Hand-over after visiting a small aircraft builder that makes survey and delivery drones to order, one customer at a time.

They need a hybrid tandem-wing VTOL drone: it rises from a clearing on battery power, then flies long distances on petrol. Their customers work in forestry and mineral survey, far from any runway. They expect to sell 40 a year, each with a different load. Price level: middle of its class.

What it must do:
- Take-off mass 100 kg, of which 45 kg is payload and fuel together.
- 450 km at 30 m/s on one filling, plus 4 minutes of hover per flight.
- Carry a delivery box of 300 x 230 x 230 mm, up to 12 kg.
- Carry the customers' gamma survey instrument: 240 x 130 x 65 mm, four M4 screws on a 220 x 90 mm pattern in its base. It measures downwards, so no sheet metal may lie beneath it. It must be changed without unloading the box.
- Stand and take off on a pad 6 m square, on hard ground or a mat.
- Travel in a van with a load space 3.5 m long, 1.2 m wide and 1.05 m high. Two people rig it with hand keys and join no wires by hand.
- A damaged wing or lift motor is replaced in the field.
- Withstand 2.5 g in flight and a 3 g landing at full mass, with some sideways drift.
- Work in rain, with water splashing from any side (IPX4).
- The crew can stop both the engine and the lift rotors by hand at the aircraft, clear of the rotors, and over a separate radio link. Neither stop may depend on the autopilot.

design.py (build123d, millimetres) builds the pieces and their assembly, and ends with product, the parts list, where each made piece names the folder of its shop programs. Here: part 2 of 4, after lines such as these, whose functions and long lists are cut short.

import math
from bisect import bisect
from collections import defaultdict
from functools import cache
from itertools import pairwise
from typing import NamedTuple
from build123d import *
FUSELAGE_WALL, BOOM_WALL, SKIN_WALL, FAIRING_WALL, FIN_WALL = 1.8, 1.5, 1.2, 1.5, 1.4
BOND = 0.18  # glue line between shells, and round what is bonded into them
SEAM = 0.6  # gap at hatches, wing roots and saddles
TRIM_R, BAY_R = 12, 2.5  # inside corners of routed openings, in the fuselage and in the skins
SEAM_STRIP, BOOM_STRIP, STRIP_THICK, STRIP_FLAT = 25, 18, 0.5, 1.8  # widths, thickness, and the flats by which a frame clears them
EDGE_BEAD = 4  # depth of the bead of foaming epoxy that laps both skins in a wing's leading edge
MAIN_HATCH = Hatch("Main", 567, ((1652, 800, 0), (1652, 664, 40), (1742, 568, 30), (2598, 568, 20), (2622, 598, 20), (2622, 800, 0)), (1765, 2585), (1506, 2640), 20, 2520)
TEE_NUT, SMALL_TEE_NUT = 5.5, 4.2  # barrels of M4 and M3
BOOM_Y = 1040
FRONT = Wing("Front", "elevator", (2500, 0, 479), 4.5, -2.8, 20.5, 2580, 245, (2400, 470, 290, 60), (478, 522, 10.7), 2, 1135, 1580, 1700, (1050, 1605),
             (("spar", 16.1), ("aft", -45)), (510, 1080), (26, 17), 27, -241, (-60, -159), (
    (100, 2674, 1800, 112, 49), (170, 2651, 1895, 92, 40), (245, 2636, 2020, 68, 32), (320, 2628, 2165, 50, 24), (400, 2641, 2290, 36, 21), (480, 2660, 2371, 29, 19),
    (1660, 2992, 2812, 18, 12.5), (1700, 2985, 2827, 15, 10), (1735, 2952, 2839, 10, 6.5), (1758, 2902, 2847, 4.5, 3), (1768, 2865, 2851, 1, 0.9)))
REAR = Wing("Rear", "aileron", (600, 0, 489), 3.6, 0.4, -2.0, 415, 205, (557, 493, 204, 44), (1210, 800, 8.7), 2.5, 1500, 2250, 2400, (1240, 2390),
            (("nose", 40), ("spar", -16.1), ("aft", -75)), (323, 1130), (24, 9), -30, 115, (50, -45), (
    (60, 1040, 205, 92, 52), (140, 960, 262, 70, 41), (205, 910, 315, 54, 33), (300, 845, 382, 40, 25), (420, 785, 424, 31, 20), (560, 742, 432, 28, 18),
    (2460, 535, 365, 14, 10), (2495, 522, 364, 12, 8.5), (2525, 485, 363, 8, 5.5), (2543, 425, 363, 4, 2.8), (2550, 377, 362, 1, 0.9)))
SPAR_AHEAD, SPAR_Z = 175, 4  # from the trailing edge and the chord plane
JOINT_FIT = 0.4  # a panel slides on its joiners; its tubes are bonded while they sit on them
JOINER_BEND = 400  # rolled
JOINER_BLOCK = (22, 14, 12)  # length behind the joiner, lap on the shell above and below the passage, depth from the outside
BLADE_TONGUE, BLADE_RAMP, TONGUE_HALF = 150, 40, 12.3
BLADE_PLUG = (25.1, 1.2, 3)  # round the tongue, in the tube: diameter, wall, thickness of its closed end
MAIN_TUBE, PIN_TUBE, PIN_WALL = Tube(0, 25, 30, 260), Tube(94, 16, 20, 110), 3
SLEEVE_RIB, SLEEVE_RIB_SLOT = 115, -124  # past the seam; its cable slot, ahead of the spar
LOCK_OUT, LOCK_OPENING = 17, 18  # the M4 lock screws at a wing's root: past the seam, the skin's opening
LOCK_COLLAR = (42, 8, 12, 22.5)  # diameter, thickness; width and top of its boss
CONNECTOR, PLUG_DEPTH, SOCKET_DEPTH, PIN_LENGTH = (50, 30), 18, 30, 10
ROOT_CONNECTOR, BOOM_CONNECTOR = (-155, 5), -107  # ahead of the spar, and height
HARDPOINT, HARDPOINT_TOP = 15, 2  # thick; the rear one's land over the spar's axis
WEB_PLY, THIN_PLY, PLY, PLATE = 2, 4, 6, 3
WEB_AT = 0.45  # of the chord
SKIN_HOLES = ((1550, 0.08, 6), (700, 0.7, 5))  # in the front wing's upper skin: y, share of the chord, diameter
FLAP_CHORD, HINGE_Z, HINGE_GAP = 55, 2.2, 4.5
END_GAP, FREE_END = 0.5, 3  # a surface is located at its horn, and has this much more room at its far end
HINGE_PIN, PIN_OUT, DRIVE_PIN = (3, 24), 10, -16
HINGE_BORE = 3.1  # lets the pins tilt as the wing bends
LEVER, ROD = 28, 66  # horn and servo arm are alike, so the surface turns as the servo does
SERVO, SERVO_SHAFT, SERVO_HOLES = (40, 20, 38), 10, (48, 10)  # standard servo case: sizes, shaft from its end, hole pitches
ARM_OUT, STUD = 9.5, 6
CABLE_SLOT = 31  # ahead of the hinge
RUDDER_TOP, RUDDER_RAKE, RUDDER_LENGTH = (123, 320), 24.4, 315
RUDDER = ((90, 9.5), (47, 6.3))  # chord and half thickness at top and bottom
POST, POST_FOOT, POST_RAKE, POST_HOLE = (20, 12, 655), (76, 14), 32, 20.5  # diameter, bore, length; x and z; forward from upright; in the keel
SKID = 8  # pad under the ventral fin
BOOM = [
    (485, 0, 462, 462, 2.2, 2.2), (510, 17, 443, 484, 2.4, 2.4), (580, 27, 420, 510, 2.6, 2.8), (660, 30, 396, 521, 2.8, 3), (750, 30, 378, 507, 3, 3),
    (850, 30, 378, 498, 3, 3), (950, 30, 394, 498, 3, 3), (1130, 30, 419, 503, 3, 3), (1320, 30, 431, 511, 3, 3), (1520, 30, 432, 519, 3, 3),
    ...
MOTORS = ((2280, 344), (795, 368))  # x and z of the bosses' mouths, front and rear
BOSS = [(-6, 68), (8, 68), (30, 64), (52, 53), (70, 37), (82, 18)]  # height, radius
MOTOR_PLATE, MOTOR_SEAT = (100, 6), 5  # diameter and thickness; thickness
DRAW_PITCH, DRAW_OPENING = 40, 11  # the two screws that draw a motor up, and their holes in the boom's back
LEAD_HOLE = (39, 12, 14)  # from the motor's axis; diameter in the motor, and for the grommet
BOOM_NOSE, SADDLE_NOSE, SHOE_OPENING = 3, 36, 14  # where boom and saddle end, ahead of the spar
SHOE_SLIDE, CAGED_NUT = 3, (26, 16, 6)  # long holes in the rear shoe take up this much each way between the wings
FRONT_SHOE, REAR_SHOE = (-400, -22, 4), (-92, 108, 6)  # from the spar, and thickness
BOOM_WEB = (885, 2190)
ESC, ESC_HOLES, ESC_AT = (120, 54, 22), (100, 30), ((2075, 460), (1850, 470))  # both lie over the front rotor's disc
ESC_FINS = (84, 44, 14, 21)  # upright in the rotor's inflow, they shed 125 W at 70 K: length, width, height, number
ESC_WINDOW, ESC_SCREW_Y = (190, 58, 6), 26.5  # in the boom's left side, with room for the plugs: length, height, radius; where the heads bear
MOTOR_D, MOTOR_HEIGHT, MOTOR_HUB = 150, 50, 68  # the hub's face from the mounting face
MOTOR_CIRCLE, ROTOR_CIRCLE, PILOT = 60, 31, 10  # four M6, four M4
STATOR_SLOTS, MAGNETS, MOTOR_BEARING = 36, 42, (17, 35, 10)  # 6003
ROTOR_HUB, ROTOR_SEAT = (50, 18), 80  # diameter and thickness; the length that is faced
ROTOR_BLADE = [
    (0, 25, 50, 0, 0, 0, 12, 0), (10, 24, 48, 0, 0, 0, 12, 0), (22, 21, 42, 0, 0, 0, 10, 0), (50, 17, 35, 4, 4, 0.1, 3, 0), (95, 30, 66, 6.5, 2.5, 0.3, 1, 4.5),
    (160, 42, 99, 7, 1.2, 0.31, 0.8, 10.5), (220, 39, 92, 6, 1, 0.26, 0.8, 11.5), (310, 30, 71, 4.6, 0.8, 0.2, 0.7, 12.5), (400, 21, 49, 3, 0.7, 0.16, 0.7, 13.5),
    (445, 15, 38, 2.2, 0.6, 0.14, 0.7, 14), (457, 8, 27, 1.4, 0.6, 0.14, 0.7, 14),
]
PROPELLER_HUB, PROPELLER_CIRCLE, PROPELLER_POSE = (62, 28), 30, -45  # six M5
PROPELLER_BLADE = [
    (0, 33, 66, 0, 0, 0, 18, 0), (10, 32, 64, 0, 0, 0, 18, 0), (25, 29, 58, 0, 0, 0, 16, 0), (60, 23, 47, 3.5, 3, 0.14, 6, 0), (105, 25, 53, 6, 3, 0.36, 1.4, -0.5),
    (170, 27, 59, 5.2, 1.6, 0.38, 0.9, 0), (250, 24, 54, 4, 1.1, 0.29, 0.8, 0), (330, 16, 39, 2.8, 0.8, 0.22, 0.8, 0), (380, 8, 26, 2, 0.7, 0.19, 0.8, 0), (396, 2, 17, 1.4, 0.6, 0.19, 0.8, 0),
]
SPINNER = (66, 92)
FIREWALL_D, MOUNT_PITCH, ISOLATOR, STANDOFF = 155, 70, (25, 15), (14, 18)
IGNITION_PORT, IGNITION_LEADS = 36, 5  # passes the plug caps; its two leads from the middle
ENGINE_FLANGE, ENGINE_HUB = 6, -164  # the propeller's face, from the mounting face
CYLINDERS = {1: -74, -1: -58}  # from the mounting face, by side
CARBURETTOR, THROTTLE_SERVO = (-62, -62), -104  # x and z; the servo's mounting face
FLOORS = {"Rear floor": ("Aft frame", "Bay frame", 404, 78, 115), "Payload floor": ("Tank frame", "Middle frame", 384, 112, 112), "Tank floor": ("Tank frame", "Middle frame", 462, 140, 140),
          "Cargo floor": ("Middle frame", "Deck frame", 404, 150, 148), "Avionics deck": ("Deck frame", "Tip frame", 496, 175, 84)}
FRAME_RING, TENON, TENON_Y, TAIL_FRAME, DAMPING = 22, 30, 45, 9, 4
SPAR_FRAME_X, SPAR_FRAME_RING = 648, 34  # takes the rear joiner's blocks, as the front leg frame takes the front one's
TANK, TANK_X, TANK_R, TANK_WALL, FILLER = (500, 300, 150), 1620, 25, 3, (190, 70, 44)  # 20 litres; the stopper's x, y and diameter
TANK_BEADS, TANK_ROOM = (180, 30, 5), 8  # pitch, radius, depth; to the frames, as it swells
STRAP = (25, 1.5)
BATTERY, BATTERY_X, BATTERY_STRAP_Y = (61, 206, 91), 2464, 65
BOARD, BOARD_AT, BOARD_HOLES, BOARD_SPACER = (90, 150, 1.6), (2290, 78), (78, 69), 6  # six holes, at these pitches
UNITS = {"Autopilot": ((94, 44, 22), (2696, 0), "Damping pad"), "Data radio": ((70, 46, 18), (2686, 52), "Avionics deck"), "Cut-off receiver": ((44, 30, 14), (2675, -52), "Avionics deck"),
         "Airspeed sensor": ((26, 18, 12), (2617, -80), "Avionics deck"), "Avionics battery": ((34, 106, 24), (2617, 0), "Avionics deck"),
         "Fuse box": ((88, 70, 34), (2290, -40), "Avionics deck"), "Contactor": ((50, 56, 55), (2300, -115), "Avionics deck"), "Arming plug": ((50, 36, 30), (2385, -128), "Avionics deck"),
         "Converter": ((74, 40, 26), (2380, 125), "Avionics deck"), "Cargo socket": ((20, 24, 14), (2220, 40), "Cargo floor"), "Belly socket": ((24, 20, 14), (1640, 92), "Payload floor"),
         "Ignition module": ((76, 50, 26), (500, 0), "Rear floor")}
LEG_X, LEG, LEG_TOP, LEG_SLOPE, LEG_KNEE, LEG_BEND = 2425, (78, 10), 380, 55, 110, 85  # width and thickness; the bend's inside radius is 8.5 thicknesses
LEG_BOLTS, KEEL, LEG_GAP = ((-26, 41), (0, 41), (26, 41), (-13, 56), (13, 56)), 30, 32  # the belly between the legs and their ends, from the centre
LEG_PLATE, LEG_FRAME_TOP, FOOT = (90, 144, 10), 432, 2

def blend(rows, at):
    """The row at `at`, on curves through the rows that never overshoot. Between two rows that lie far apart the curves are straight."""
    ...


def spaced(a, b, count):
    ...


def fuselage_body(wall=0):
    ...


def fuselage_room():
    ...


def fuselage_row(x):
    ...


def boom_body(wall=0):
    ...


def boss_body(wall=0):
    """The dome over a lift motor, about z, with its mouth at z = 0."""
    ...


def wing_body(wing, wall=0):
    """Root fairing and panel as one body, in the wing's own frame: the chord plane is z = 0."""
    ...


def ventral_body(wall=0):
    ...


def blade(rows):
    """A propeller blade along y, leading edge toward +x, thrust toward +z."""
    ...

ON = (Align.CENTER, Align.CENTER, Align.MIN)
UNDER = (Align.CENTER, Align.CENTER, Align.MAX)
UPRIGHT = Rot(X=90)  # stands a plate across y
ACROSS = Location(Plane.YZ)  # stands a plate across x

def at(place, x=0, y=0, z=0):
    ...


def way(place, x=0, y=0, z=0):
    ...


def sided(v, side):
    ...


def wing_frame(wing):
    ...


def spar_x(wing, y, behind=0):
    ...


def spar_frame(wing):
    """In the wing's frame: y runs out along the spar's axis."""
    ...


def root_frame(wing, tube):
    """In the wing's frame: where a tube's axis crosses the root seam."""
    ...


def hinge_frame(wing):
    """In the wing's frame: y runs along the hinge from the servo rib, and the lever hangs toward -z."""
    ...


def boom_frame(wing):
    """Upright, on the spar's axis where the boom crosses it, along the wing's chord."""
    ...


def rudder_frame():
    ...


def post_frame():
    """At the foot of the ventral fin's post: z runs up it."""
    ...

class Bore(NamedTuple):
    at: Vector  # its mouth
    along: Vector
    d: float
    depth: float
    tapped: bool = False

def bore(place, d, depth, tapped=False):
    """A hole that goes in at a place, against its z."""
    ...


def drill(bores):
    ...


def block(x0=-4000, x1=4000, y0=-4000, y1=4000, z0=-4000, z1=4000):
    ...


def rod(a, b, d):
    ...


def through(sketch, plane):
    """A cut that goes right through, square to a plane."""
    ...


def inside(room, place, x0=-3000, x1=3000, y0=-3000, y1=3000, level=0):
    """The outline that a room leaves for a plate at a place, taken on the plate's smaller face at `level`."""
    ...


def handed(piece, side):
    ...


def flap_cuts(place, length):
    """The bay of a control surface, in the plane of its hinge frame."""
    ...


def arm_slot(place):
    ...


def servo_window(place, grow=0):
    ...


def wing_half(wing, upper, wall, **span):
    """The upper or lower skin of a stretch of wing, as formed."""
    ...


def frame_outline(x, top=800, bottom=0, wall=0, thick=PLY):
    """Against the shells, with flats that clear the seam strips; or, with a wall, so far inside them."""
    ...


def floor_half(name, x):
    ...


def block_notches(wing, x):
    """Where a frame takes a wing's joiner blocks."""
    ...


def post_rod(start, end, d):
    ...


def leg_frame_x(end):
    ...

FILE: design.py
def make_leg_frame(end):
    """The front one goes on up: it props the deck under the packs, and takes the front joiner's blocks."""
    x, deck = leg_frame_x(end) - PLY / 2, FLOORS["Avionics deck"][2]
    outline, cuts = frame_outline(x, MAIN_HATCH.sill - PLY if end > 0 else LEG_FRAME_TOP), []
    if end > 0:
        cuts = [frame_outline(x, deck - 20, LEG_FRAME_TOP, SPAR_FRAME_RING), block_notches(FRONT, x)]
    with BuildPart() as frame:
        with BuildSketch():
            add(outline)
            with Locations([(side * TENON_Y, LEG_TOP + LEG_PLATE[2] + 0.1) for side in (1, -1)]):
                Rectangle(TENON + 0.2, 30, align=(Align.CENTER, Align.MAX), mode=Mode.SUBTRACT)
            if cuts:
                add(cuts, mode=Mode.SUBTRACT)
                with Locations((0, deck)):
                    Rectangle(2 * floor_half("Avionics deck", x) + 2, 100, align=(Align.CENTER, Align.MIN), mode=Mode.SUBTRACT)
                    with GridLocations(2 * BATTERY_STRAP_Y, 0, 2, 1):
                        Rectangle(STRAP[0] + 4, 6, mode=Mode.SUBTRACT)
        extrude(amount=PLY / 2, both=True)
    return frame.part


def make_leg_plate():
    with BuildPart() as plate:
        with BuildSketch():
            RectangleRounded(*LEG_PLATE[:2], 3)
            with GridLocations(0, 2 * TENON_Y, 1, 2):
                Rectangle(LEG_PLATE[0] + 2 * PLY, TENON)
            with Locations([(x, side * y) for x, y in LEG_BOLTS for side in (1, -1)]):
                Circle(3, mode=Mode.SUBTRACT)
        extrude(amount=LEG_PLATE[2])
    return plate.part


def foot_frame():
    """The end of the left leg, in the leg's frame: z runs up the blade."""
    slope = math.radians(LEG_SLOPE)
    drop = LEG_TOP - LEG[1] / 2 - FOOT * math.sin(slope) - (LEG[1] / 2 + FOOT) * math.cos(slope)
    return Pos(0, LEG_KNEE + drop / math.tan(slope), -LEG[1] / 2 - drop) * Rot(X=90 - LEG_SLOPE)


def make_leg():
    foot = foot_frame().position
    with BuildPart() as leg:
        with BuildSketch(Plane.YZ):
            with BuildLine():
                FilletPolyline((LEG_GAP, -LEG[1] / 2), (LEG_KNEE, -LEG[1] / 2), (foot.Y, foot.Z), radius=LEG_BEND + LEG[1] / 2)
            trace(line_width=LEG[1])
        extrude(amount=LEG[0] / 2, both=True)
        with Locations(*LEG_BOLTS):
            Hole(3.3)
    return leg.part


def make_foot_pad():
    with BuildPart() as pad:
        with Locations((0, 0, -FOOT)):
            Box(LEG[0] + 2 * FOOT, LEG[1] + 2 * FOOT, FOOT + 5, align=ON)
        Box(LEG[0] + 0.3, LEG[1] + 0.3, 10, align=ON, mode=Mode.SUBTRACT)
    return pad.part


def make_tail_skid():
    sole = inside(ventral_body(), Pos(Z=SKID), x0=-52)
    plug = ventral_body(FIN_WALL + BOND) & block(24, 108, z0=SKID / 2, z1=SKID + 20)
    with BuildPart() as skid:
        extrude(sole, amount=SKID - BOND / 2, dir=(0, 0, 1))
        add(plug)
        add(post_rod(0, 60, POST[0] + 2 * BOND), mode=Mode.SUBTRACT)
        add(post_frame() * block(-6, 6, z0=0), mode=Mode.SUBTRACT)  # beside the post, the skins close its socket
    return skid.part


# ---------------------------------------------------------------- Wings
def wing_room(wing):
    return wing_body(wing, SKIN_WALL + BOND)


def flat(place):
    """A place of the wing's frame, dropped onto the chord plane."""
    return Pos(Z=-place.position.Z) * place


def boom_plan(wing):
    """Where the boom crosses, on the chord plane."""
    spot = (wing_frame(wing).inverse() * boom_frame(wing)).position
    return Pos(spot.X, spot.Y)


def skin_cuts(wing, upper):
    hinge = flat(hinge_frame(wing))
    bay, window = flap_cuts(hinge, wing.flap[1]), servo_window(hinge)
    with BuildSketch() as cuts:
        add(bay)
        if upper:
            with Locations([flat(root_frame(wing, tube)) * Pos(Y=LOCK_OUT) for tube in (MAIN_TUBE, PIN_TUBE)]):
                Circle(LOCK_OPENING / 2)
                if wing is FRONT:
                    Rectangle(LOCK_OPENING, 30, align=(Align.CENTER, Align.MAX))
        else:
            add(window)
        with Locations(boom_plan(wing)):
            if upper == (wing.boom_face > 0):
                with Locations((sum(wing.boom_screws) / 2, 0)):
                    RectangleRounded(abs(wing.boom_screws[0] - wing.boom_screws[1]) + 26, HARDPOINT + 6, BAY_R)
            if upper and wing is FRONT:
                with Locations((BOOM_CONNECTOR, 0)):
                    RectangleRounded(CONNECTOR[0] + 4, CONNECTOR[1] + 6, BAY_R)
            if upper and wing is REAR:
                with Locations((wing.boom_screws[0], 0)):
                    Circle(6)
    return cuts.sketch


def skin_bores(wing, upper):
    holes = SKIN_HOLES if upper and wing is FRONT else ()
    return [bore(Pos(lead + share * (trail - lead), y, high + 1), d, high) for y, share, d in holes for lead, trail, high, _ in [blend(wing.rows, y)]]


@cache
def skin_blank(wing, upper):
    return wing_half(wing, upper, SKIN_WALL, y0=wing.seam + SEAM / 2)


def make_skin(wing, upper, side):
    cuts = through(skin_cuts(wing, upper), Plane.XY) + drill(skin_bores(wing, upper))
    with BuildPart() as skin:
        add(skin_blank(wing, upper))
        add(cuts, mode=Mode.SUBTRACT)
    return handed(skin.part, side)


def make_edge_bead(wing, side):
    """Laid in the lower skin's leading edge before the wing is closed; it rises against both skins, however thick they come from the tool."""
    line = [(blend(wing.rows, y)[0] - SKIN_WALL - BOND - EDGE_BEAD, y) for y in spaced(wing.seam + THIN_PLY + 1, wing.rows[6][0], 70)]
    with BuildSketch() as nose:
        with BuildLine():
            Spline(line)
            Polyline(line[0], (4000, line[0][1]), (4000, line[-1][1]), line[-1])
        make_face()
    reach = through(nose.sketch, Plane.XY)
    with BuildPart() as bead:
        add(wing_room(wing))
        add(reach, mode=Mode.INTERSECT)
    return handed(bead.part, side)


def blunted(outline):
    """A rib's outline, less its nose, where the bead passes."""
    return (outline - Pos(outline.bounding_box().max.X - EDGE_BEAD - 2.5 + 50) * Rectangle(100, 200, mode=Mode.PRIVATE)).face()


def root_rib_place(wing, outer):
    return Pos(Y=wing.seam + (SEAM + THIN_PLY) / 2 * (1 if outer else -1)) * UPRIGHT


def make_root_rib(wing, outer):
    """Closes the panel (outer) or the fairing. The tubes pass it aslant, in long holes."""
    place = root_rib_place(wing, outer)
    trailing = blend(wing.rows, wing.seam + THIN_PLY)[1]
    outline = inside(wing_room(wing) if outer else wing_body(wing, FAIRING_WALL + BOND), place, x0=trailing + 40, level=-THIN_PLY / 2)
    sweep, spar = math.radians(wing.sweep), spar_x(wing, wing.seam)
    with BuildPart() as rib:
        with BuildSketch():
            add(outline)
            for tube in (MAIN_TUBE, PIN_TUBE):
                d = (tube.sleeve if outer else tube.joiner) + 0.2
                with Locations((spar_x(wing, place.position.Y, tube.behind), SPAR_Z)):
                    SlotOverall(d / math.cos(sweep) + THIN_PLY * abs(math.tan(sweep)), d, mode=Mode.SUBTRACT)
            with Locations((spar_x(wing, place.position.Y) + ROOT_CONNECTOR[0], ROOT_CONNECTOR[1])):
                Rectangle((CONNECTOR[0] + 0.2) / math.cos(sweep) + THIN_PLY * abs(math.tan(sweep)), CONNECTOR[1] + 0.2, mode=Mode.SUBTRACT)
            with Locations((spar + 70, 12)):
                SlotOverall(84, 40, mode=Mode.SUBTRACT)
            with Locations((spar - 260, 10) if wing is FRONT else (spar + 185, 10)):
                SlotOverall(110, 30 if wing is FRONT else 46, mode=Mode.SUBTRACT)
        extrude(amount=THIN_PLY / 2, both=True)
    return rib.part


def rib_place(wing, along):
    return spar_frame(wing) * Pos(Y=along) * UPRIGHT


def sleeve_rib_at(wing):
    return wing.seam / math.cos(math.radians(wing.sweep)) + SLEEVE_RIB


def make_sleeve_rib(wing):
    """Square to the spar, at the short sleeve's end."""
    outline = blunted(inside(wing_room(wing), rib_place(wing, sleeve_rib_at(wing)), x0=5 - SPAR_AHEAD, level=-THIN_PLY / 2))
    with BuildPart() as rib:
        with BuildSketch():
            add(outline)
            for tube in (MAIN_TUBE, PIN_TUBE):
                with Locations((-tube.behind, 0)):
                    Circle(tube.sleeve / 2 + 0.1, mode=Mode.SUBTRACT)
            with Locations((SLEEVE_RIB_SLOT, HINGE_Z - SPAR_Z)):
                SlotOverall(*wing.slot, mode=Mode.SUBTRACT)
        extrude(amount=THIN_PLY / 2, both=True)
    return rib.part


def make_tip_rib(wing):
    outline = inside(wing_room(wing), rib_place(wing, wing.tip_rib), 25 - SPAR_AHEAD, -8, level=-THIN_PLY / 2)
    with BuildPart() as rib:
        extrude(outline, amount=THIN_PLY / 2, both=True)
    return rib.part


def inner_web_place(wing, ahead):
    return spar_frame(wing) * Pos(X=ahead) * ACROSS


def make_inner_web(wing, name):
    """Bonded to both skins. The rear wing's webs bridge the boom's hardpoint."""
    ahead = dict(wing.inner_webs)[name]
    outline = inside(wing_room(wing), inner_web_place(wing, ahead), *wing.inner_span)
    with BuildPart() as web:
        with BuildSketch():
            add(outline)
            if wing is REAR and ahead > wing.boom_screws[1] - 10:
                with Locations((BOOM_Y, 13.5 if name == "spar" else HARDPOINT_TOP + 1)):
                    Rectangle(HARDPOINT + 6, 50, align=(Align.CENTER, Align.MAX), mode=Mode.SUBTRACT)
        extrude(amount=WEB_PLY / 2, both=True)
    return web.part


def web_place(wing):
    """A plate on the line of WEB_AT, between two y."""
    ends = [Vector(lead + WEB_AT * (trail - lead), y) for y in wing.web for lead, trail, *_ in [blend(wing.rows, y)]]
    along = ends[1] - ends[0]
    return Location(Plane(ends[0], x_dir=along, z_dir=along.cross(Vector(0, 0, 1)))), along.length


def make_wing_web(wing):
    place, length = web_place(wing)
    outline = inside(wing_room(wing), place, 0, length, level=-THIN_PLY / 2)
    with BuildPart() as web:
        extrude(outline, amount=THIN_PLY / 2, both=True)
    return web.part


def tube_length(wing, tube):
    end = wing.spar_end if tube is MAIN_TUBE else sleeve_rib_at(wing) + 6
    return round(end - (spar_frame(wing).inverse() * root_frame(wing, tube)).position.Y)


def make_sleeve(wing, tube):
    """The spar, or the short sleeve behind it: along y from the root seam, where it is mitred."""
    with BuildPart() as sleeve:
        with BuildSketch(Plane.XZ.offset(20)):
            Circle(tube.sleeve / 2)
            Circle((tube.joiner + JOINT_FIT) / 2, mode=Mode.SUBTRACT)
        extrude(amount=-tube_length(wing, tube) - 20)
        add(Rot(Z=wing.sweep) * block(y1=SEAM / 2), mode=Mode.SUBTRACT)
        add(drill([lock_bore(tube)]), mode=Mode.SUBTRACT)
    return sleeve.part


def lock_bore(tube):
    return bore(Pos(0, LOCK_OUT, tube.sleeve / 2), 4.5, tube.sleeve + 3)


def collar_bore():
    return Bore(Vector(0, LOCK_COLLAR[3], 0), Vector(0, -1, 0), 4, 9, True)


def make_lock_collar():
    """On a spar. Its screw bears on the joiner, which carries too much to be drilled."""
    diameter, thick, width, top = LOCK_COLLAR
    with BuildPart() as collar:
        with BuildSketch():
            Circle(diameter / 2)
            Rectangle(width, top, align=(Align.CENTER, Align.MIN))
            Circle(MAIN_TUBE.sleeve / 2 + 0.1, mode=Mode.SUBTRACT)
        extrude(amount=thick / 2, both=True)
        add(drill([collar_bore()]), mode=Mode.SUBTRACT)
    return collar.part


def make_spar_blade(wing):
    """Stands between the skins beyond the spar tube, with a tongue in its bore."""
    half, start = TONGUE_HALF, wing.spar_end
    outline = inside(wing_room(wing), spar_frame(wing) * ACROSS, start - BLADE_TONGUE, wing.blade_end, level=PLATE / 2)
    with BuildPart() as spar:
        with BuildSketch():
            add(outline)
            for side in (1, -1):
                corners = [(start - BLADE_TONGUE - 1, half), (start + 2, half), (start + 2 + BLADE_RAMP, half + 10), (start - BLADE_TONGUE - 1, half + 30)]
                Polygon(*[(x, side * y) for x, y in corners][::side], align=None, mode=Mode.SUBTRACT)
        extrude(amount=PLATE / 2, both=True)
    return spar.part


def make_blade_plug():
    """Bonded round a flat spar's tongue, it fills the tube's bore; z runs into the tube."""
    diameter, wall, end = BLADE_PLUG
    with BuildPart() as plug:
        Cylinder(diameter / 2, BLADE_TONGUE + end, align=ON)
        chamfer(plug.edges().sort_by(Axis.Z)[-1], 1)
        with BuildSketch():
            Circle(diameter / 2 - wall)
            Rectangle(PLATE + 2 * (BOND + wall), diameter, mode=Mode.SUBTRACT)
        extrude(amount=BLADE_TONGUE + end, mode=Mode.SUBTRACT)
        Box(PLATE + 2 * BOND, diameter, BLADE_TONGUE, align=ON, mode=Mode.SUBTRACT)
    return plug.part


def joiner_ends(wing, tube):
    """The joiner's apex on the centre line, and the tip of its left arm."""
    root = wing_frame(wing) * root_frame(wing, tube)
    along = way(root, y=1)
    return root.position - along * (root.position.Y / along.Y), at(root, y=tube.reach)


def joiner_wall(wing, tube):
    return wing.joiner_wall if tube is MAIN_TUBE else PIN_WALL


def joiner_bores(wing, tube):
    if tube is MAIN_TUBE:
        return []
    b = bore(wing_frame(wing) * root_frame(wing, tube) * Pos(0, LOCK_OUT, tube.joiner / 2), 4, tube.joiner, True)
    return [b, b._replace(at=sided(b.at, -1), along=sided(b.along, -1))]


def make_joiner(wing, tube):
    apex, tip = joiner_ends(wing, tube)
    with BuildPart() as joiner:
        with BuildLine() as axis:
            FilletPolyline(tip, apex, (tip.X, -tip.Y, tip.Z), radius=JOINER_BEND)
        with BuildSketch(Plane(tip, z_dir=apex - tip)):
            Circle(tube.joiner / 2)
            Circle(tube.joiner / 2 - joiner_wall(wing, tube), mode=Mode.SUBTRACT)
        sweep(path=axis.wire())
        for hole in drill(joiner_bores(wing, tube)):
            add(hole, mode=Mode.SUBTRACT)
    return joiner.part


def make_joiner_block(wing, side):
    """Bridges the passage inside the shell, and hangs shell and frame on the main joiner."""
    (behind, lap, depth), (_, z, _, height) = JOINER_BLOCK, wing.passage
    apex, tip = joiner_ends(wing, MAIN_TUBE)
    x = (apex + (tip - apex) * ((fuselage_row(wing.passage[0] + 40)[0] - depth) / tip.Y)).X
    frame = leg_frame_x(1) + PLY / 2 if wing is FRONT else SPAR_FRAME_X + PLY
    with BuildPart() as bridge:
        add(block(x - behind, frame + 4, 0, 300, z - height / 2 - lap, z + height / 2 + lap))
        add(fuselage_room(), mode=Mode.INTERSECT)
        add(fuselage_body(depth), mode=Mode.SUBTRACT)
        add(rod(apex, tip, MAIN_TUBE.joiner + 2 * BOND), mode=Mode.SUBTRACT)
    return handed(bridge.part, side)


def hardpoint_outline(wing):
    """Seen from the side, about the spar: a ring round it, and a land for each of the boom's screws."""
    face, (near, far) = wing.boom_face, wing.boom_screws
    with BuildSketch() as outline:
        Ellipse(22, 16.7)
        if wing is FRONT:
            back, fore = (BOOM_CONNECTOR + end * (CONNECTOR[0] / 2 + 4) for end in (-1, 1))
            Polygon((0, -14), (near, -14), (back, -9), (far - 9, -5), (far - 9, face), (back, face), (back, face - SOCKET_DEPTH), (fore, face - SOCKET_DEPTH),
                    (fore, face), (near + 9, face), (near + 9, 11), (0, 11), align=None)
        else:
            Polygon((far - 9, face), (near + 9, face), (near + 9, HARDPOINT_TOP), (far - 9, HARDPOINT_TOP), align=None)
        corners = [v for v in outline.vertices() if abs(v.Y - face) > 1 and -150 < v.X < 40]
        fillet(corners, 3.5)
    return outline.sketch


def spar_bore(wing):
    along = way(boom_frame(wing).inverse() * wing_frame(wing) * spar_frame(wing), y=1)
    return Bore(along * 16, -along, MAIN_TUBE.sleeve + 0.1, 32)


def hardpoint_bores(wing):
    if wing is FRONT:
        return [bore(Pos(x, 0, wing.boom_face), 6, 20, True) for x in wing.boom_screws]
    return [bore(Pos(wing.boom_screws[0], 0, HARDPOINT_TOP), 6.6, HARDPOINT_TOP - wing.boom_face), bore(Pos(wing.boom_screws[1], 0, wing.boom_face) * Rot(X=180), 6, 20, True)]


def make_hardpoint(wing, side):
    outline = hardpoint_outline(wing)
    with BuildPart() as hardpoint:
        extrude(Plane.XZ * outline, amount=HARDPOINT / 2, both=True)
        add(drill([spar_bore(wing), *hardpoint_bores(wing)]), mode=Mode.SUBTRACT)
    return handed(hardpoint.part, side)


def saddle_outline(wing, grow):
    """What a wing's saddle takes out of the boom, seen from the side."""
    face, step = wing.boom_face, wing.boom_step + (SHOE_SLIDE if wing is REAR and grow > 0 else 0)
    origin = boom_frame(wing).position
    with BuildSketch() as outline:
        with Locations(Pos(origin.X, origin.Z) * Rot(Z=wing.incidence)):
            if wing is FRONT:
                Polygon((step - grow, -120), (100, -120), (100, 80), (BOOM_NOSE - grow, 80), (BOOM_NOSE - grow, face), (step - grow, face), align=None)
            else:
                Polygon((-160, face), (step + grow, face), (step + grow, 80), (-160, 80), align=None)
        fillet(outline.vertices().sort_by_distance(at(Pos(origin.X, origin.Z) * Rot(Z=wing.incidence), step, face))[0], 5)
    return outline.sketch


def make_saddle(wing, side):
    """Fairs the boom onto its wing. Drawn in the boom's frame at that wing."""
    here = boom_frame(wing).inverse()
    room = [here * solid for solid in through(saddle_outline(wing, -SEAM / 2), Plane.XZ)]
    on_wing = here * wing_frame(wing)
    face, (near, far), half = wing.boom_face, wing.boom_screws, HARDPOINT / 2 + 0.3
    with BuildPart() as saddle:
        add(here * Pos(Y=BOOM_Y) * boom_body())
        add(room, mode=Mode.INTERSECT)
        add(on_wing * (wing_body(wing, -BOND / 6) & block(y0=BOOM_Y - 60, y1=BOOM_Y + 60)), mode=Mode.SUBTRACT)
        if wing is FRONT:
            add(on_wing * spar_frame(wing) * block(x0=-SPAR_AHEAD - 2, z1=-SPAR_Z + 2), mode=Mode.SUBTRACT)
            add(block(far - 9.5, near + 9.5, -half - 1, half + 1), mode=Mode.SUBTRACT)
            with Locations((BOOM_CONNECTOR, 0)):
                Box(CONNECTOR[0] + 1, CONNECTOR[1] + 3, 200, mode=Mode.SUBTRACT)
            add(block(x0=SADDLE_NOSE), mode=Mode.SUBTRACT)
            add(block(x1=wing.boom_step + 45, y0=-20, y1=20, z0=-14, z1=face - 4), mode=Mode.SUBTRACT)
        else:
            add([block(x1=80, z0=-SPAR_Z - 2), block(x1=far - 25), block(x1=near + 9.5, y0=-half, y1=half)], mode=Mode.SUBTRACT)
    return handed(saddle.part, side)


# ---------------------------------------------------------------- Control surfaces
def flap_section(chord, half):
    return [(-chord, -1), (0, -half), (0.7 * half, -0.3 * half), (0.7 * half, 0.3 * half), (0, half), (-chord, 1)]


def flap_bores(length):
    """Hinge pins at both ends, and the pin by which the horn drives the surface."""
    start, (d, pin) = END_GAP + PLATE, HINGE_PIN
    return [Bore(Vector(0, start, 0), Vector(0, 1, 0), d + 0.1, pin - PIN_OUT + 1), Bore(Vector(0, length - FREE_END, 0), Vector(0, -1, 0), d + 0.1, pin - END_GAP - PLATE - FREE_END),
            Bore(Vector(DRIVE_PIN, start, 0), Vector(0, 1, 0), d + 0.1, pin - PLATE + 1)]


def make_flap(wing):
    _, length, half = wing.flap
    with BuildPart() as flap:
        with BuildSketch(Plane.XZ.offset(FREE_END - length)):
            Polygon(*flap_section(FLAP_CHORD, half), align=None)
        extrude(amount=length - FREE_END - END_GAP - PLATE)
        add(drill(flap_bores(length)), mode=Mode.SUBTRACT)
    return flap.part


def make_rudder():
    ends = (END_GAP + PLATE, RUDDER_LENGTH - FREE_END)
    with BuildPart() as rudder:
        for y, (chord, half) in zip(ends, RUDDER):
            with BuildSketch(Plane.XZ.offset(-y)):
                Polygon(*flap_section(chord, half), align=None)
        loft(ruled=True)
        for y in (ends[0] + HINGE_PIN[1] + 2, ends[1] - HINGE_PIN[1]):  # hollow between the pins, with a way out for the powder
            chord, half = (a + (b - a) * (y - ends[0]) / (ends[1] - ends[0]) for a, b in zip(*RUDDER))
            with BuildSketch(Plane.XZ.offset(-y)):
                Polygon((-0.7 * chord, 0.8 - 0.3 * half), (0, 1.5 - half), (0, half - 1.5), (-0.7 * chord, 0.3 * half - 0.8), align=None)
        loft(ruled=True, mode=Mode.SUBTRACT)
        add([rod((-30, 0, 0), (-30, 40, 0), 8), rod((-10, ends[1] - 40, 0), (-10, ends[1], 0), 5)], mode=Mode.SUBTRACT)
        add(drill(flap_bores(RUDDER_LENGTH)), mode=Mode.SUBTRACT)
    return rudder.part


def bay(wing):
    """The room round a control surface, its hinge frame there, and its length; for the rudder, wing is None."""
    return (wing_room(wing), hinge_frame(wing), wing.flap[1]) if wing else (ventral_body(FIN_WALL + BOND), rudder_frame(), RUDDER_LENGTH)


SERVO_RIB = Pos(Y=-PLATE / 2) * UPRIGHT
HINGE_SPAR = Pos(X=12 + THIN_PLY / 2) * ACROSS


def servo_opening():
    """A servo's window and its four M3 holes about its shaft, in the sketch being drawn."""
    with Locations((SERVO[0] / 2 - SERVO_SHAFT, 0)):
        Rectangle(SERVO[0] + 0.3, SERVO[1] + 0.3, mode=Mode.SUBTRACT)
        with GridLocations(*SERVO_HOLES, 2, 2):
            Circle(1.5, mode=Mode.SUBTRACT)


def make_servo_rib(wing):
    room, hinge, _ = bay(wing)
    outline = inside(room, hinge * SERVO_RIB, -25, 300 if wing else 112, level=-PLATE / 2)
    outline = blunted(outline) if wing else outline
    with BuildPart() as rib:
        with BuildSketch():
            add(outline)
            Circle(HINGE_BORE / 2, mode=Mode.SUBTRACT)
            with Locations((ROD, 0)):
                servo_opening()
            with Locations((CABLE_SLOT, 0)):
                SlotOverall(*(wing or REAR).slot, mode=Mode.SUBTRACT)
            if wing:
                with Locations((SPAR_AHEAD - FLAP_CHORD, SPAR_Z - HINGE_Z)):
                    Circle(MAIN_TUBE.sleeve / 2 + 0.1, mode=Mode.SUBTRACT)
        extrude(amount=PLATE / 2, both=True)
    return rib.part


def hinge_rib_place(length):
    return Pos(Y=length + END_GAP + PLATE / 2) * UPRIGHT


def make_hinge_rib(wing):
    room, hinge, length = bay(wing)
    outline = inside(room, hinge * hinge_rib_place(length), -20, 48 if wing else 22, level=-PLATE / 2)
    with BuildPart() as rib:
        with BuildSketch():
            add(outline)
            Circle(HINGE_BORE / 2, mode=Mode.SUBTRACT)
            if wing:
                with Locations((CABLE_SLOT, 0)):
                    SlotOverall(*wing.slot, mode=Mode.SUBTRACT)
        extrude(amount=PLATE / 2, both=True)
    return rib.part


def make_hinge_spar(wing):
    room, hinge, length = bay(wing)
    outline = inside(room, hinge * HINGE_SPAR, 0, length + END_GAP, level=-THIN_PLY / 2)
    with BuildPart() as spar:
        extrude(outline, amount=THIN_PLY / 2, both=True)
    return spar.part


def make_servo_cover(wing, side):
    """Lies flush in the skin, with two feet on the servo's side and a slot for its arm."""
    outside, room = (wing_body(wing), wing_body(wing, SKIN_WALL)) if wing else (ventral_body(), ventral_body(FIN_WALL))
    place, middle = bay(wing)[1] * Pos(Z=-SERVO[1] / 2 - 0.1), ROD + SERVO[0] / 2 - SERVO_SHAFT
    plug = place * Solid.extrude((servo_window(Pos(), -SEAM / 2) - arm_slot(Pos())).face(), (0, 0, -60))
    hollow = room - [place * block(middle + x - 2, middle + x + 2, -30, -12, -60, 1) for x in (-12, 12)]
    with BuildPart() as cover:
        add(plug)
        add(outside, mode=Mode.INTERSECT)
        add(hollow, mode=Mode.SUBTRACT)
    return handed(cover.part, side)


def make_horn():
    with BuildPart() as horn:
        with BuildSketch():
            Polygon((-22, 4.5), (-22, -4.5), (-14, -9), (-3.8, -LEVER), (3.8, -LEVER), (-2, -11), (5, -3), (5, 3), (0, 7), align=None)
            with Locations((0, -LEVER)):
                Circle(3.8)
                Circle(1.5, mode=Mode.SUBTRACT)
            with Locations((0, 0), (DRIVE_PIN, 0)):
                Circle(HINGE_PIN[0] / 2 + 0.025, mode=Mode.SUBTRACT)
        extrude(amount=PLATE / 2, both=True)
    return horn.part


# ---------------------------------------------------------------- Booms
def boom_seat(wing):
    """The face on which a boom sits, in the boom's own frame."""
    return Pos(Y=-BOOM_Y) * boom_frame(wing) * Pos(Z=wing.boom_face)


def boom_solid(wall):
    return [boom_body(wall), *(Pos(x, 0, z) * boss_body(wall) for x, z in MOTORS)]


@cache
def boom_blank():
    """The left half of a boom, as formed. Where the sheet turns from the belly into a boss, its inside corner is broken."""
    corners = [boom_body(BOOM_WALL / 2) & block(x - 75, x + 75, -5, 24, z1=z + 32) & Pos(x, 0, z) * boss_body(BOOM_WALL / 2) for x, z in MOTORS]
    with BuildPart() as shell:
        for outside in boom_solid(0):
            add(outside)
        for room in boom_solid(BOOM_WALL) + corners:
            add(room, mode=Mode.SUBTRACT)
        add(block(x1=at(boom_seat(FRONT), BOOM_NOSE + 4).X, y0=BOND / 2, z0=MOTORS[0][1]), mode=Mode.INTERSECT)
    return shell.part


def controller_window(end, grow=0):
    with BuildSketch() as window:
        with Locations(ESC_AT[end]):
            RectangleRounded(ESC_WINDOW[0] + 2 * grow, ESC_WINDOW[1] + 2 * grow, ESC_WINDOW[2] + grow)
    return window.sketch


def make_controller_cover(end):
    """Lies flush in the boom's side, round the controller's fins. The screws that hold the controller pass through its posts."""
    fins = Pos(ESC_AT[end]) * Rectangle(ESC_FINS[0] + 2, ESC_FINS[1] + 2)
    plug, top = through(controller_window(end, -SEAM / 2) - fins, Plane.XZ), THIN_PLY / 2 + ESC[2]
    spots = [Pos(ESC_AT[end][0], 0, ESC_AT[end][1]) * Rot(X=-90) * spot for spot in GridLocations(*ESC_HOLES, 2, 2).local_locations]
    hollow = boom_body(BOOM_WALL) - [rod(at(spot, z=top), at(spot, z=40), 11) for spot in spots]
    with BuildPart() as cover:
        add(plug[0] & block(y0=top - 2))
        add(boom_body(), mode=Mode.INTERSECT)
        add(hollow, mode=Mode.SUBTRACT)
        for d, y in ((3.4, 0), (6.5, ESC_SCREW_Y)):
            add([rod(at(spot, z=y), at(spot, z=40), d) for spot in spots], mode=Mode.SUBTRACT)
    return cover.part


def boom_cuts(side):
    openings = [saddle_outline(wing, SEAM / 2) for wing in (FRONT, REAR)] + [controller_window(end) for end in (0, 1) if side > 0]
    with BuildSketch() as cuts:
        add(openings)
        with Locations(MOTORS[1]):
            Rectangle(MOTOR_D + 10, 40, align=(Align.CENTER, Align.MAX))
    return cuts.sketch


def boom_bores():
    tops = [bore(Pos(x + end * DRAW_PITCH / 2, 0, blend(BOOM, x)[2] + 6), DRAW_OPENING, 14) for x, _ in MOTORS for end in (-1, 1)]
    front = [bore(boom_seat(FRONT) * Pos(x, 0, 42), SHOE_OPENING, 34) for x in FRONT.boom_screws]
    return tops + front + [bore(boom_seat(REAR) * Pos(REAR.boom_screws[1], 0, -50) * Rot(X=180), 12 + 2 * SHOE_SLIDE, 32)]


def make_boom_shell(side):
    cuts = through(boom_cuts(side), Plane.XZ)
    with BuildPart() as shell:
        add(boom_blank())
        add(cuts + drill(boom_bores()), mode=Mode.SUBTRACT)
    return handed(shell.part, side)


def boom_room():
    return boom_body(BOOM_WALL + BOND)


def make_boom_strip(upper):
    """The web's flange, over the shells' seam."""
    with BuildPart() as strip:
        add(block(*BOOM_WEB, -BOOM_STRIP / 2, BOOM_STRIP / 2, **{"z0" if upper else "z1": BOOM[0][2]}))
        add(boom_room(), mode=Mode.INTERSECT)
        add(boom_body(BOOM_WALL + BOND + STRIP_THICK), mode=Mode.SUBTRACT)
    return strip.part


def web_crossing():
    """Between the controllers, the rear one's leads cross the web: x and z."""
    return (ESC_AT[0][0] + ESC_AT[1][0]) / 2, ESC_AT[1][1]


def make_boom_web():
    outline = inside(boom_body(BOOM_WALL + BOND + STRIP_THICK + 0.05), UPRIGHT, *BOOM_WEB, level=-THIN_PLY / 2)
    with BuildPart() as web:
        with BuildSketch():
            add(outline)
            with Locations(*ESC_AT):
                with GridLocations(*ESC_HOLES, 2, 2):
                    Circle(SMALL_TEE_NUT / 2, mode=Mode.SUBTRACT)
            with Locations(web_crossing()):
                SlotOverall(70, 34, mode=Mode.SUBTRACT)
            with Locations([(x, sum(blend(BOOM, x)[1:3]) / 2) for x in spaced(970, 1700, 5)]):
                SlotOverall(120, 44, mode=Mode.SUBTRACT)
        extrude(amount=THIN_PLY / 2, both=True)
    return web.part


def former_place(end):
    return Pos(X=BOOM_WEB[end] + THIN_PLY * (end - 0.5)) * ACROSS


def make_boom_former(end):
    place = former_place(end)
    outline = inside(boom_room(), place, level=THIN_PLY * (0.5 - end))
    low, high = blend(BOOM, place.position.X)[1:3]
    with BuildPart() as former:
        with BuildSketch():
            add(outline)
            with Locations((0, (low + high) / 2)):
                with GridLocations(27, 0, 2, 1):
                    SlotOverall(high - low - 44, 16, rotation=90, mode=Mode.SUBTRACT)
        extrude(amount=THIN_PLY / 2, both=True)
    return former.part

def make_boom_shoe(wing):
    """The plate in a boom's end that is screwed to the wing. The front one reaches back past the step, as the boom's lower flange."""
    x0, x1, thick = FRONT_SHOE if wing is FRONT else REAR_SHOE
    outline = inside(boom_room(), boom_seat(wing), x0, x1, level=thick if wing is FRONT else 0)
    with BuildPart() as shoe:
        with BuildSketch():
            add(outline)
            with Locations([(x, 0) for x in wing.boom_screws]):
                if wing is FRONT:
                    Circle(3.3, mode=Mode.SUBTRACT)
                else:
                    SlotOverall(6.6 + 2 * SHOE_SLIDE, 6.6, mode=Mode.SUBTRACT)
            if wing is FRONT:
                with Locations((BOOM_CONNECTOR, 0)):
                    Rectangle(CONNECTOR[0] + 0.2, CONNECTOR[1] + 0.2, mode=Mode.SUBTRACT)
            with Locations([(x, 0) for x in ((-200, -295, -360) if wing is FRONT else (2,))]):
                SlotOverall(52, 28, mode=Mode.SUBTRACT)
            if wing is REAR:
                with Locations((x0 + 22, 0), (x1 - 25, 0)):
                    Circle(12, mode=Mode.SUBTRACT)
        extrude(amount=thick, dir=(0, 0, 1 if wing is FRONT else -1))
    return shoe.part


def motor_disc_holes(motor_screw, draw_screw):
    """What the motor plate and its seat have alike, in the sketch being drawn."""
    with PolarLocations(MOTOR_CIRCLE / 2, 4, 45):
        Circle(motor_screw / 2, mode=Mode.SUBTRACT)
    with GridLocations(DRAW_PITCH, 0, 2, 1):
        Circle(draw_screw / 2, mode=Mode.SUBTRACT)
    with PolarLocations(LEAD_HOLE[0], 4):
        Circle(LEAD_HOLE[2] / 2, mode=Mode.SUBTRACT)
    Circle(10, mode=Mode.SUBTRACT)


def make_motor_plate():
    with BuildPart() as plate:
        with BuildSketch():
            Circle(MOTOR_PLATE[0] / 2)
            motor_disc_holes(6.6, 5)
        extrude(amount=MOTOR_PLATE[1])
    return plate.part


def make_motor_seat():
    """Bonded in a boss. The heads of the motor's screws stand in it and take the torque."""
    with BuildPart() as seat:
        with BuildSketch():
            Circle(BOSS[0][1] - BOOM_WALL - 0.2)
            motor_disc_holes(10.4, 5.5)
            with PolarLocations(49, 4, 45):
                SlotOverall(46, 20, rotation=90, mode=Mode.SUBTRACT)
        extrude(amount=MOTOR_SEAT)
    return seat.part


# ---------------------------------------------------------------- Rotors, propeller and spinner, which are bought balanced, and their washers
def make_rotor(turn):
    """Turns clockwise, seen from above, if turn is 1."""
    one, half = blade(ROTOR_BLADE), ROTOR_HUB[1] / 2
    with BuildPart() as rotor:
        add([one, Rot(Z=180) * one])
        add([block(z1=-half), block(y0=-ROTOR_SEAT / 2, y1=ROTOR_SEAT / 2, z0=half)], mode=Mode.SUBTRACT)
        Hole(PILOT / 2 + 0.1)
        with PolarLocations(ROTOR_CIRCLE / 2, 4, 45):
            Hole(2.25)
    return handed(rotor.part, turn)


def hub_washer(diameter, circle, count, hole):
    with BuildPart() as washer:
        with BuildSketch():
            Circle(diameter / 2)
            Circle(PILOT / 2 + 0.25, mode=Mode.SUBTRACT)
            with PolarLocations(circle / 2, count, 45):
                Circle(hole / 2, mode=Mode.SUBTRACT)
        extrude(amount=PLATE)
    return washer.part


def make_rotor_washer():
    return hub_washer(ROTOR_HUB[0] - 2, ROTOR_CIRCLE, 4, 4.5)


def make_propeller_washer():
    return hub_washer(SPINNER[0], PROPELLER_CIRCLE, 6, 5.5)


def make_propeller():
    one, faces = blade(PROPELLER_BLADE), block(z0=-PROPELLER_HUB[1] / 2, z1=PROPELLER_HUB[1] / 2)
    with BuildPart() as propeller:
        add([one, Rot(Z=180) * one])
        add(faces, mode=Mode.INTERSECT)
        Hole(PILOT / 2 + 0.1)
        with PolarLocations(PROPELLER_CIRCLE / 2, 6, 45):
            Hole(2.75)
    return propeller.part


SPINNER_RIM, SPINNER_TIP, SPINNER_WALL, SPINNER_THREAD, SPINNER_NOTCH = 10, 1.5, 1.2, (8, 38), (26, 20)  # its thread from z to z; width and depth of the blades' notches


def make_spinner():
    """Screws onto the crankshaft's M10 stud, over the propeller's bolts; the engine's turning tightens it."""
    radius, length = SPINNER[0] / 2, SPINNER[1]
    boss, (mouth, floor) = PILOT / 2 + 2.5, SPINNER_THREAD
    with BuildPart() as spinner:
        with BuildSketch(Plane.XZ):
            with BuildLine():
                core = Polyline((SPINNER_TIP, length), (0, length), (0, floor), (PILOT / 2, floor), (PILOT / 2, mouth), (boss, mouth), (boss, length - 11))
                rim = Polyline((radius - SPINNER_WALL, SPINNER_RIM), (radius - SPINNER_WALL, 0), (radius, 0), (radius, SPINNER_RIM))
                TangentArc(rim @ 1, core @ 0, tangent=(0, 1))
                TangentArc(rim @ 0, core @ 1, tangent=(0, 1))
            make_face()
        revolve(axis=Axis.Z)
        for plane in (Plane.XZ.offset(radius / 2), Plane.XZ.offset(-1.5 * radius)):
            with BuildSketch(plane):
                RectangleRounded(SPINNER_NOTCH[0], 2 * SPINNER_NOTCH[1], 9)
            extrude(amount=radius, mode=Mode.SUBTRACT)
    return spinner.part


def make_standoff():
    with BuildPart() as standoff:
        Cylinder(STANDOFF[0] / 2, STANDOFF[1], align=ON)
        Hole(3)
    return standoff.part


# ---------------------------------------------------------------- Tank and board
def tank_solid(wall):
    pitch, radius, depth = TANK_BEADS
    with BuildPart() as tank:
        Box(*(size - 2 * wall for size in TANK))
        fillet(tank.edges(), TANK_R - wall)
        with Locations([(x * pitch / 2, 0, z * (TANK[2] / 2 + radius - depth)) for x in (-1, 1) for z in (-1, 1)]):
            Cylinder(radius + wall, TANK[1], rotation=(90, 0, 0), mode=Mode.SUBTRACT)
    return tank.part


def tank_bores():
    return [bore(Pos(*FILLER[:2], TANK[2] / 2), FILLER[2], TANK_WALL + 2)]


def make_tank():
    outside, room = tank_solid(0), tank_solid(TANK_WALL)
    with BuildPart() as tank:
        add(outside)
        add(room, mode=Mode.SUBTRACT)
        add(drill(tank_bores()), mode=Mode.SUBTRACT)
    return tank.part


def make_servo_board():
    with BuildPart() as board:
        with BuildSketch():
            Rectangle(*BOARD[:2])
            with GridLocations(*BOARD_HOLES, 2, 3):
                Circle(1.6, mode=Mode.SUBTRACT)
        extrude(amount=BOARD[2])
    return board.part


def make_damping_pad():
    with BuildPart() as pad:
        with BuildSketch():
            RectangleRounded(*UNITS["Autopilot"][0][:2], 4)
            RectangleRounded(60, 18, 4, mode=Mode.SUBTRACT)
        extrude(amount=DAMPING)
    return pad.part


# ---------------------------------------------------------------- Bought: fasteners
CAP_HEADS, BUTTON_HEADS = {3: 5.5, 4: 7, 5: 8.5, 6: 10}, {3: (5.7, 1.65), 6: (10.5, 3.3)}  # ISO 4762, ISO 7380
WASHER = (6.4, 12, 1.6)  # ISO 7089 M6


def turned(*profile):
    """A body about z from its outline of radius and height."""
    with BuildPart() as body:
        with BuildSketch(Plane.XZ):
            Polygon(*profile, align=None)
        revolve(axis=Axis.Z)
    return body.part


def shank(d, length):
    return [(0, -length), (0.39 * d, -length), (d / 2, 0.12 * d - length), (d / 2, 0)]


def socket_screw(outline, key, top):
    with BuildPart() as screw:
        add(outline)
        with BuildSketch(Plane.XY.offset(top)):
            RegularPolygon(key / 2, 6, major_radius=False)
        extrude(amount=-0.55 * top, mode=Mode.SUBTRACT)
    return screw.part


def make_cap_screw(d, length):
    r = CAP_HEADS[d] / 2
    return socket_screw(turned(*shank(d, length), (r, 0), (r, 0.9 * d), (0.9 * r, d), (0, d)), {3: 2.5, 4: 3, 5: 4, 6: 5}[d], d)


def make_button_screw(d, length):
    r, high = BUTTON_HEADS[d][0] / 2, BUTTON_HEADS[d][1]
    return socket_screw(turned(*shank(d, length), (r, 0), (r, 0.15 * high), (0.9 * r, 0.4 * high), (0.44 * r, high), (0, high)), {3: 2, 6: 4}[d], high)


def make_tapping_screw():
    return turned((0, -9.5), (0.3, -9.5), (1.45, -7.2), (1.45, 0), (2.75, 0), (2.75, 1.4), (1.8, 2.4), (0, 2.4))


def make_lock_nut():
    with BuildPart() as nut:
        with BuildSketch():
            RegularPolygon(5, 6, major_radius=False)
        extrude(amount=5.2)
        with Locations((0, 0, 5.2)):
            Cone(4.7, 4, 1.8, align=ON)
        Hole(3)
    return nut.part


def ring(bore_d, outside, z0, z1):
    return turned((bore_d / 2, z0), (outside / 2, z0), (outside / 2, z1), (bore_d / 2, z1))


def make_washer():
    return ring(*WASHER[:2], 0, WASHER[2])


def make_retaining_washer():
    """Pushed onto a plain pin, where its coned rim bites."""
    r = HINGE_PIN[0] / 2 - 0.02
    return turned((r, 0.8), (3, 0), (4.8, 0), (4.8, 0.3), (3.1, 0.3), (r, 1.1))


def make_insert(d, length):
    return ring(d, d + 1, -length, 0)


def make_tee_nut(d, barrel, length):
    """Without its prongs. The M4 one stands out of the coaming as a stop for the hatch's rail."""
    flange = barrel / 2 + d - 0.25
    return turned((d / 2, -1), (flange, -1), (flange, 0), (barrel / 2, 0), (barrel / 2, length), (d / 2, length))


def make_caged_nut():
    with BuildPart() as nut:
        Box(*CAGED_NUT, align=UNDER)
        Hole(3)
    return nut.part


def make_dowel():
    r, length = HINGE_PIN[0] / 2, HINGE_PIN[1]
    return turned((0, 0), (r - 0.3, 0), (r, 0.3), (r, length - 0.3), (r - 0.3, length), (0, length))


ISOLATOR_STUDS = (22, 7)  # M6, through the firewall and into the standoff


def make_isolator():
    r, high = ISOLATOR[0] / 2, ISOLATOR[1]
    return turned(*shank(6, ISOLATOR_STUDS[0]), (r, 0), (r, 2), (r - 1.5, high / 2), (r, high - 2), (r, high), (3, high), (3, high + ISOLATOR_STUDS[1]), (0, high + ISOLATOR_STUDS[1]))


def make_grommet(hole, grip, length):
    """A rubber bush under its flange: tight in the first plate, and free in the next."""
    r = hole / 2
    return turned((r - 1.2, 1.5), (r + 2, 1.5), (r + 2, 0), (r + 0.15, 0), (r + 0.15, -grip), (r - 0.2, -grip), (r - 0.2, -length), (r - 1.2, -length))


def make_split_bush():
    """Its halves are laid round the ignition's leads, once the caps have passed."""
    r = IGNITION_PORT / 2
    with BuildPart() as bush:
        add(turned((0, 1.5), (r + 2, 1.5), (r + 2, 0), (r + 0.15, 0), (r + 0.15, -PLATE), (0, -PLATE)))
        with GridLocations(0, 2 * IGNITION_LEADS, 1, 2):
            Hole(HOSE / 2 + 0.1)
    return bush.part


def make_slot_grommet():
    length, height = FRONT.slot
    with BuildPart() as grommet:
        for grow, z0, z1, mode in ((0.2, -PLATE, 0, Mode.ADD), (2, 0, 1, Mode.ADD), (-1.4, -PLATE, 1, Mode.SUBTRACT)):
            with BuildSketch(Plane.XY.offset(z0)):
                SlotOverall(length + grow, height + grow)
            extrude(amount=z1 - z0, mode=mode)
    return grommet.part


# ---------------------------------------------------------------- Bought: lift motor
STATOR = (102, 136, -40, -16)  # bore, outside diameter, from z to z
BEARINGS_Z, BELL_TOP, BELL_WALL = (-15, -45), -6, 3
MOTOR_THREAD, HUB_THREAD = 12, 11  # depths


def make_motor_base():
    r, seat, carrier = MOTOR_D / 2, MOTOR_BEARING[1] / 2, STATOR[0] / 2
    upper, lower = BEARINGS_Z[0], BEARINGS_Z[1] + MOTOR_BEARING[2]
    body = turned((seat, 0), (MOTOR_PLATE[0] / 2, 0), (MOTOR_PLATE[0] / 2, -1.5), (r - 1, -1.5), (r, -2.5), (r, BELL_TOP + 1), (carrier, BELL_TOP + 1), (carrier, STATOR[2]),
                  (carrier - 3, STATOR[2]), (carrier - 3, BELL_TOP), (35, BELL_TOP), (35, -14), (seat + 3.5, -14), (seat + 3.5, BEARINGS_Z[1]), (seat, BEARINGS_Z[1]),
                  (seat, lower), (seat - 2, lower), (seat - 2, upper), (seat, upper))
    with BuildPart() as base:
        add(body)
        with PolarLocations(MOTOR_CIRCLE / 2, 4, 45):
            Cylinder(3, MOTOR_THREAD, align=UNDER, mode=Mode.SUBTRACT)
        with Locations((LEAD_HOLE[0], 0)):
            Hole(LEAD_HOLE[1] / 2)
    return base.part


def make_motor_stator():
    inner, outer = STATOR[0] / 2, STATOR[1] / 2
    with BuildPart() as stator:
        with BuildSketch(Plane.XY.offset(STATOR[2])):
            Circle(inner + 4)
            with PolarLocations(outer, STATOR_SLOTS):
                Polygon((-15, -2.2), (-2, -2.2), (-0.2, -4.8), (-0.2, 4.8), (-2, 2.2), (-15, 2.2), align=None)
            Circle(inner, mode=Mode.SUBTRACT)
        extrude(amount=STATOR[3] - STATOR[2])
    return stator.part


def make_motor_winding():
    """A coil round each tooth, and the ring of their links."""
    inner, stack = STATOR[0] / 2, STATOR[3] - STATOR[2]
    with BuildPart() as coil:
        with BuildSketch(Plane.YZ.offset(inner + 4.2)):
            Rectangle(9.2, stack + 8)
            Rectangle(4.4, stack, mode=Mode.SUBTRACT)
        extrude(amount=10.5)
    links = ring(STATOR[0] + 2, STATOR[0] + 12, STATOR[3] + 1, STATOR[3] + 6)
    with BuildPart() as winding:
        add(links)
        with Locations((0, 0, STATOR[2] + stack / 2)):
            with PolarLocations(0.001, STATOR_SLOTS):
                add(coil.part)
    return winding.part


def make_motor_bearing():
    inner, outer, high = MOTOR_BEARING[0] / 2, MOTOR_BEARING[1] / 2, MOTOR_BEARING[2]
    return turned((inner, 0), (inner + 3, 0), (inner + 3, 0.6), (outer - 3, 0.6), (outer - 3, 0), (outer, 0), (outer, high), (outer - 3, high), (outer - 3, high - 0.6),
                  (inner + 3, high - 0.6), (inner + 3, high), (inner, high))


def make_motor_bell():
    r, shaft, hub, floor = MOTOR_D / 2, MOTOR_BEARING[0] / 2 - 0.03, ROTOR_HUB[0] / 2, BELL_WALL - MOTOR_HEIGHT
    collar, shoulder, tip = BEARINGS_Z[0] + MOTOR_BEARING[2] + 0.05, BEARINGS_Z[1] - 0.05, -MOTOR_HUB - ROTOR_HUB[1] - 2
    body = turned((0, collar + 3), (11, collar + 3), (11, collar), (shaft, collar), (shaft, shoulder), (11, shoulder), (11, floor), (r - BELL_WALL, floor), (r - BELL_WALL, BELL_TOP),
                  (r, BELL_TOP), (r, 2 - MOTOR_HEIGHT), (r - 2, -MOTOR_HEIGHT), (hub + 3, -MOTOR_HEIGHT), (hub, -MOTOR_HEIGHT - 3), (hub, -MOTOR_HUB), (PILOT / 2, -MOTOR_HUB),
                  (PILOT / 2, tip + 0.7), (PILOT / 2 - 0.7, tip), (0, tip))
    with BuildPart() as bell:
        add(body)
        with Locations((0, 0, -MOTOR_HUB)):
            with PolarLocations(ROTOR_CIRCLE / 2, 4, 45):
                Cylinder(2, HUB_THREAD, align=ON, mode=Mode.SUBTRACT)
        with PolarLocations(49, 8):  # cooling air
            Hole(13)
    return bell.part


def make_motor_magnets():
    outer = MOTOR_D / 2 - BELL_WALL
    with BuildPart() as magnets:
        with BuildSketch(Plane.XY.offset(STATOR[2])):
            Circle(outer)
            Circle(outer - 0.6, mode=Mode.SUBTRACT)
            with PolarLocations(outer - 1.9, MAGNETS):
                Rectangle(3, 8.4)
        extrude(amount=STATOR[3] - STATOR[2])
    return magnets.part


ESC_SOCKET = 8


def make_speed_controller():
    with BuildPart() as controller:
        with BuildSketch():
            RectangleRounded(*ESC[:2], 4)
        extrude(amount=ESC[2])
        with Locations((0, 0, ESC[2])):
            with GridLocations((ESC_FINS[0] - 1.2) / (ESC_FINS[3] - 1), 0, ESC_FINS[3], 1):
                Box(1.2, *ESC_FINS[1:3], align=ON)
        with Locations((0, 0, ESC[2] / 2)):  # the sockets of supply, signal and phases
            Box(ESC[0] + 2 * ESC_SOCKET, ESC[1] - 2, ESC[2] - 8)
        with GridLocations(*ESC_HOLES, 2, 2):
            Hole(1.7)
    return controller.part


# ---------------------------------------------------------------- Bought: servos and linkage, from the face of the lugs
SERVO_TOP, SERVO_LUG = 8.5, 2.5


def make_servo():
    with BuildPart() as servo:
        with BuildSketch(Plane.XY.offset(SERVO_TOP)):
            with Locations((SERVO[0] / 2 - SERVO_SHAFT, 0)):
                RectangleRounded(*SERVO[:2], 1.5)
        extrude(amount=-SERVO[2])
        with BuildSketch():
            with Locations((SERVO[0] / 2 - SERVO_SHAFT, 0)):
                RectangleRounded(SERVO_HOLES[0] + 7, SERVO[1] - 2, 1.5)
                with GridLocations(*SERVO_HOLES, 2, 2):
                    Circle(1.7, mode=Mode.SUBTRACT)
        extrude(amount=-SERVO_LUG)
        add(turned((0, 0), (4.05, 0), (4.05, 3.05), (3.05, 3.05), (3.05, SERVO_TOP), (0, SERVO_TOP)), mode=Mode.SUBTRACT)
    return servo.part


SPLINE = (6, PLATE + ARM_OUT + 1.5)  # 25 teeth: diameter, top


def make_servo_spline():
    r, top = SPLINE[0] / 2, SPLINE[1]
    return turned((0, 0.1), (4, 0.1), (4, 3), (r, 3), (r, top - 0.4), (r - 0.4, top), (0, top))


def make_servo_arm():
    face = PLATE + ARM_OUT
    with BuildPart() as arm:
        with BuildSketch(Plane.XY.offset(face)):
            Polygon((0, -5), (LEVER, -3.8), (LEVER, 3.8), (0, 5), align=None)
            Circle(5.8)
            with Locations((LEVER, 0)):
                Circle(3.8)
                Circle(1.5, mode=Mode.SUBTRACT)
        extrude(amount=PLATE)
        with Locations((0, 0, SERVO_TOP + 0.5)):
            Cylinder(5.5, face - SERVO_TOP, align=ON)
        Cylinder(SPLINE[0] / 2, SPLINE[1], align=ON, mode=Mode.SUBTRACT)
    return arm.part


def make_servo_coupling():
    """Takes the spline at one end and the throttle's shaft at the other."""
    top = CARBURETTOR[0] - CARBURETTOR_BODY / 2 - 1 - THROTTLE_SERVO
    with BuildPart() as coupling:
        with Locations((0, 0, top)):
            Cylinder(5.5, top - SERVO_TOP - 0.5, align=UNDER)
            Cylinder(3, 8, align=UNDER, mode=Mode.SUBTRACT)
        Cylinder(SPLINE[0] / 2, SPLINE[1], align=ON, mode=Mode.SUBTRACT)
    return coupling.part


def make_pushrod():
    with BuildPart() as pushrod:
        add(rod((3, 0, 0), (ROD - 3, 0, 0), 3))
        for end, inward in ((0, 1), (ROD, -1)):
            add(rod((end + inward * 2.5, 0, 0), (end + inward * 16, 0, 0), 5))
            with Locations((end, 0)):
                Cylinder(4, STUD - 0.2)
                Hole(2.04)
    return pushrod.part


def make_link_screw():
    return socket_screw(turned(*shank(3, STUD + PLATE)[:3], (1.5, -STUD), (2, -STUD), (2, 0), (3, 0), (3, 2), (0, 2)), 2, 2)


# ---------------------------------------------------------------- Bought: engine, x from its mounting face
CASE_R, CASE_END, NOSE_END, CRANK_D = 40, -108, -146, 25
CYLINDER_TOP, CYLINDER_FINS = 142, (78, 86, 9, 7)  # from the axis; length, height, number and pitch of the fins
CARBURETTOR_BODY, PROPELLER_STUD, PROPELLER_THREAD = 36, 62, 12
ALONG_X = Rot(Y=90)


def make_crankcase():
    x, z = CARBURETTOR
    barrel = turned((0, -1), (CASE_R - 6, -1), (CASE_R, -20), (CASE_R, CASE_END), (27, CASE_END - 14), (22, NOSE_END), (CRANK_D / 2 + 0.04, NOSE_END), (CRANK_D / 2 + 0.04, CASE_END - 3),
                    (20, CASE_END - 3), (20, CASE_END + 4), (0, CASE_END + 4))
    with BuildPart() as case:
        with BuildSketch(Plane.YZ):
            Circle(CASE_R - 2)
            for angle in (45, -45):
                SlotCenterToCenter(MOUNT_PITCH * math.sqrt(2), 18, rotation=angle)
            with GridLocations(MOUNT_PITCH, MOUNT_PITCH, 2, 2):
                Circle(3.3, mode=Mode.SUBTRACT)
        extrude(amount=-ENGINE_FLANGE)
        add(ALONG_X * barrel)
        for angle in (-60, 0, 60, 120, 240):  # ribs on the nose, and the bosses of the case's bolts
            with BuildSketch(Plane.XZ.rotated((angle, 0, 0))):
                Polygon((CASE_END + 2, 22), (CASE_END + 2, CASE_R - 1), (NOSE_END + 2, 24), (NOSE_END + 2, 18), align=None)
            extrude(amount=2, both=True)
        for y in (-14, 14):
            add(rod((-38, y, CASE_R - 1), (-94, y, CASE_R - 1), 11))
        for side, at_x in CYLINDERS.items():
            add(rod((at_x, side * 25, 0), (at_x, side * (CASE_R + 4), 0), 58))
        with Locations((x, 0, z + 3)):
            Box(CARBURETTOR_BODY, CARBURETTOR_BODY, 46)
        add(Pos(x, 0, z - 20) * turned((0, 0), (0, -18), (18, -18), (14, -8), (14, 0)))
        add([rod((x, 0, z + 18), (x, 0, z - 40), 22), rod((x - 20, 0, z), (x + 20, 0, z), 6.08)], mode=Mode.SUBTRACT)
        with BuildSketch(Plane((THROTTLE_SERVO, 0, z), x_dir=(0, 0, -1), z_dir=(1, 0, 0))):  # the throttle servo's bracket
            with Locations((7, 0)):
                RectangleRounded(68, 30, 4)
            servo_opening()
        extrude(amount=PLATE)
    return case.part
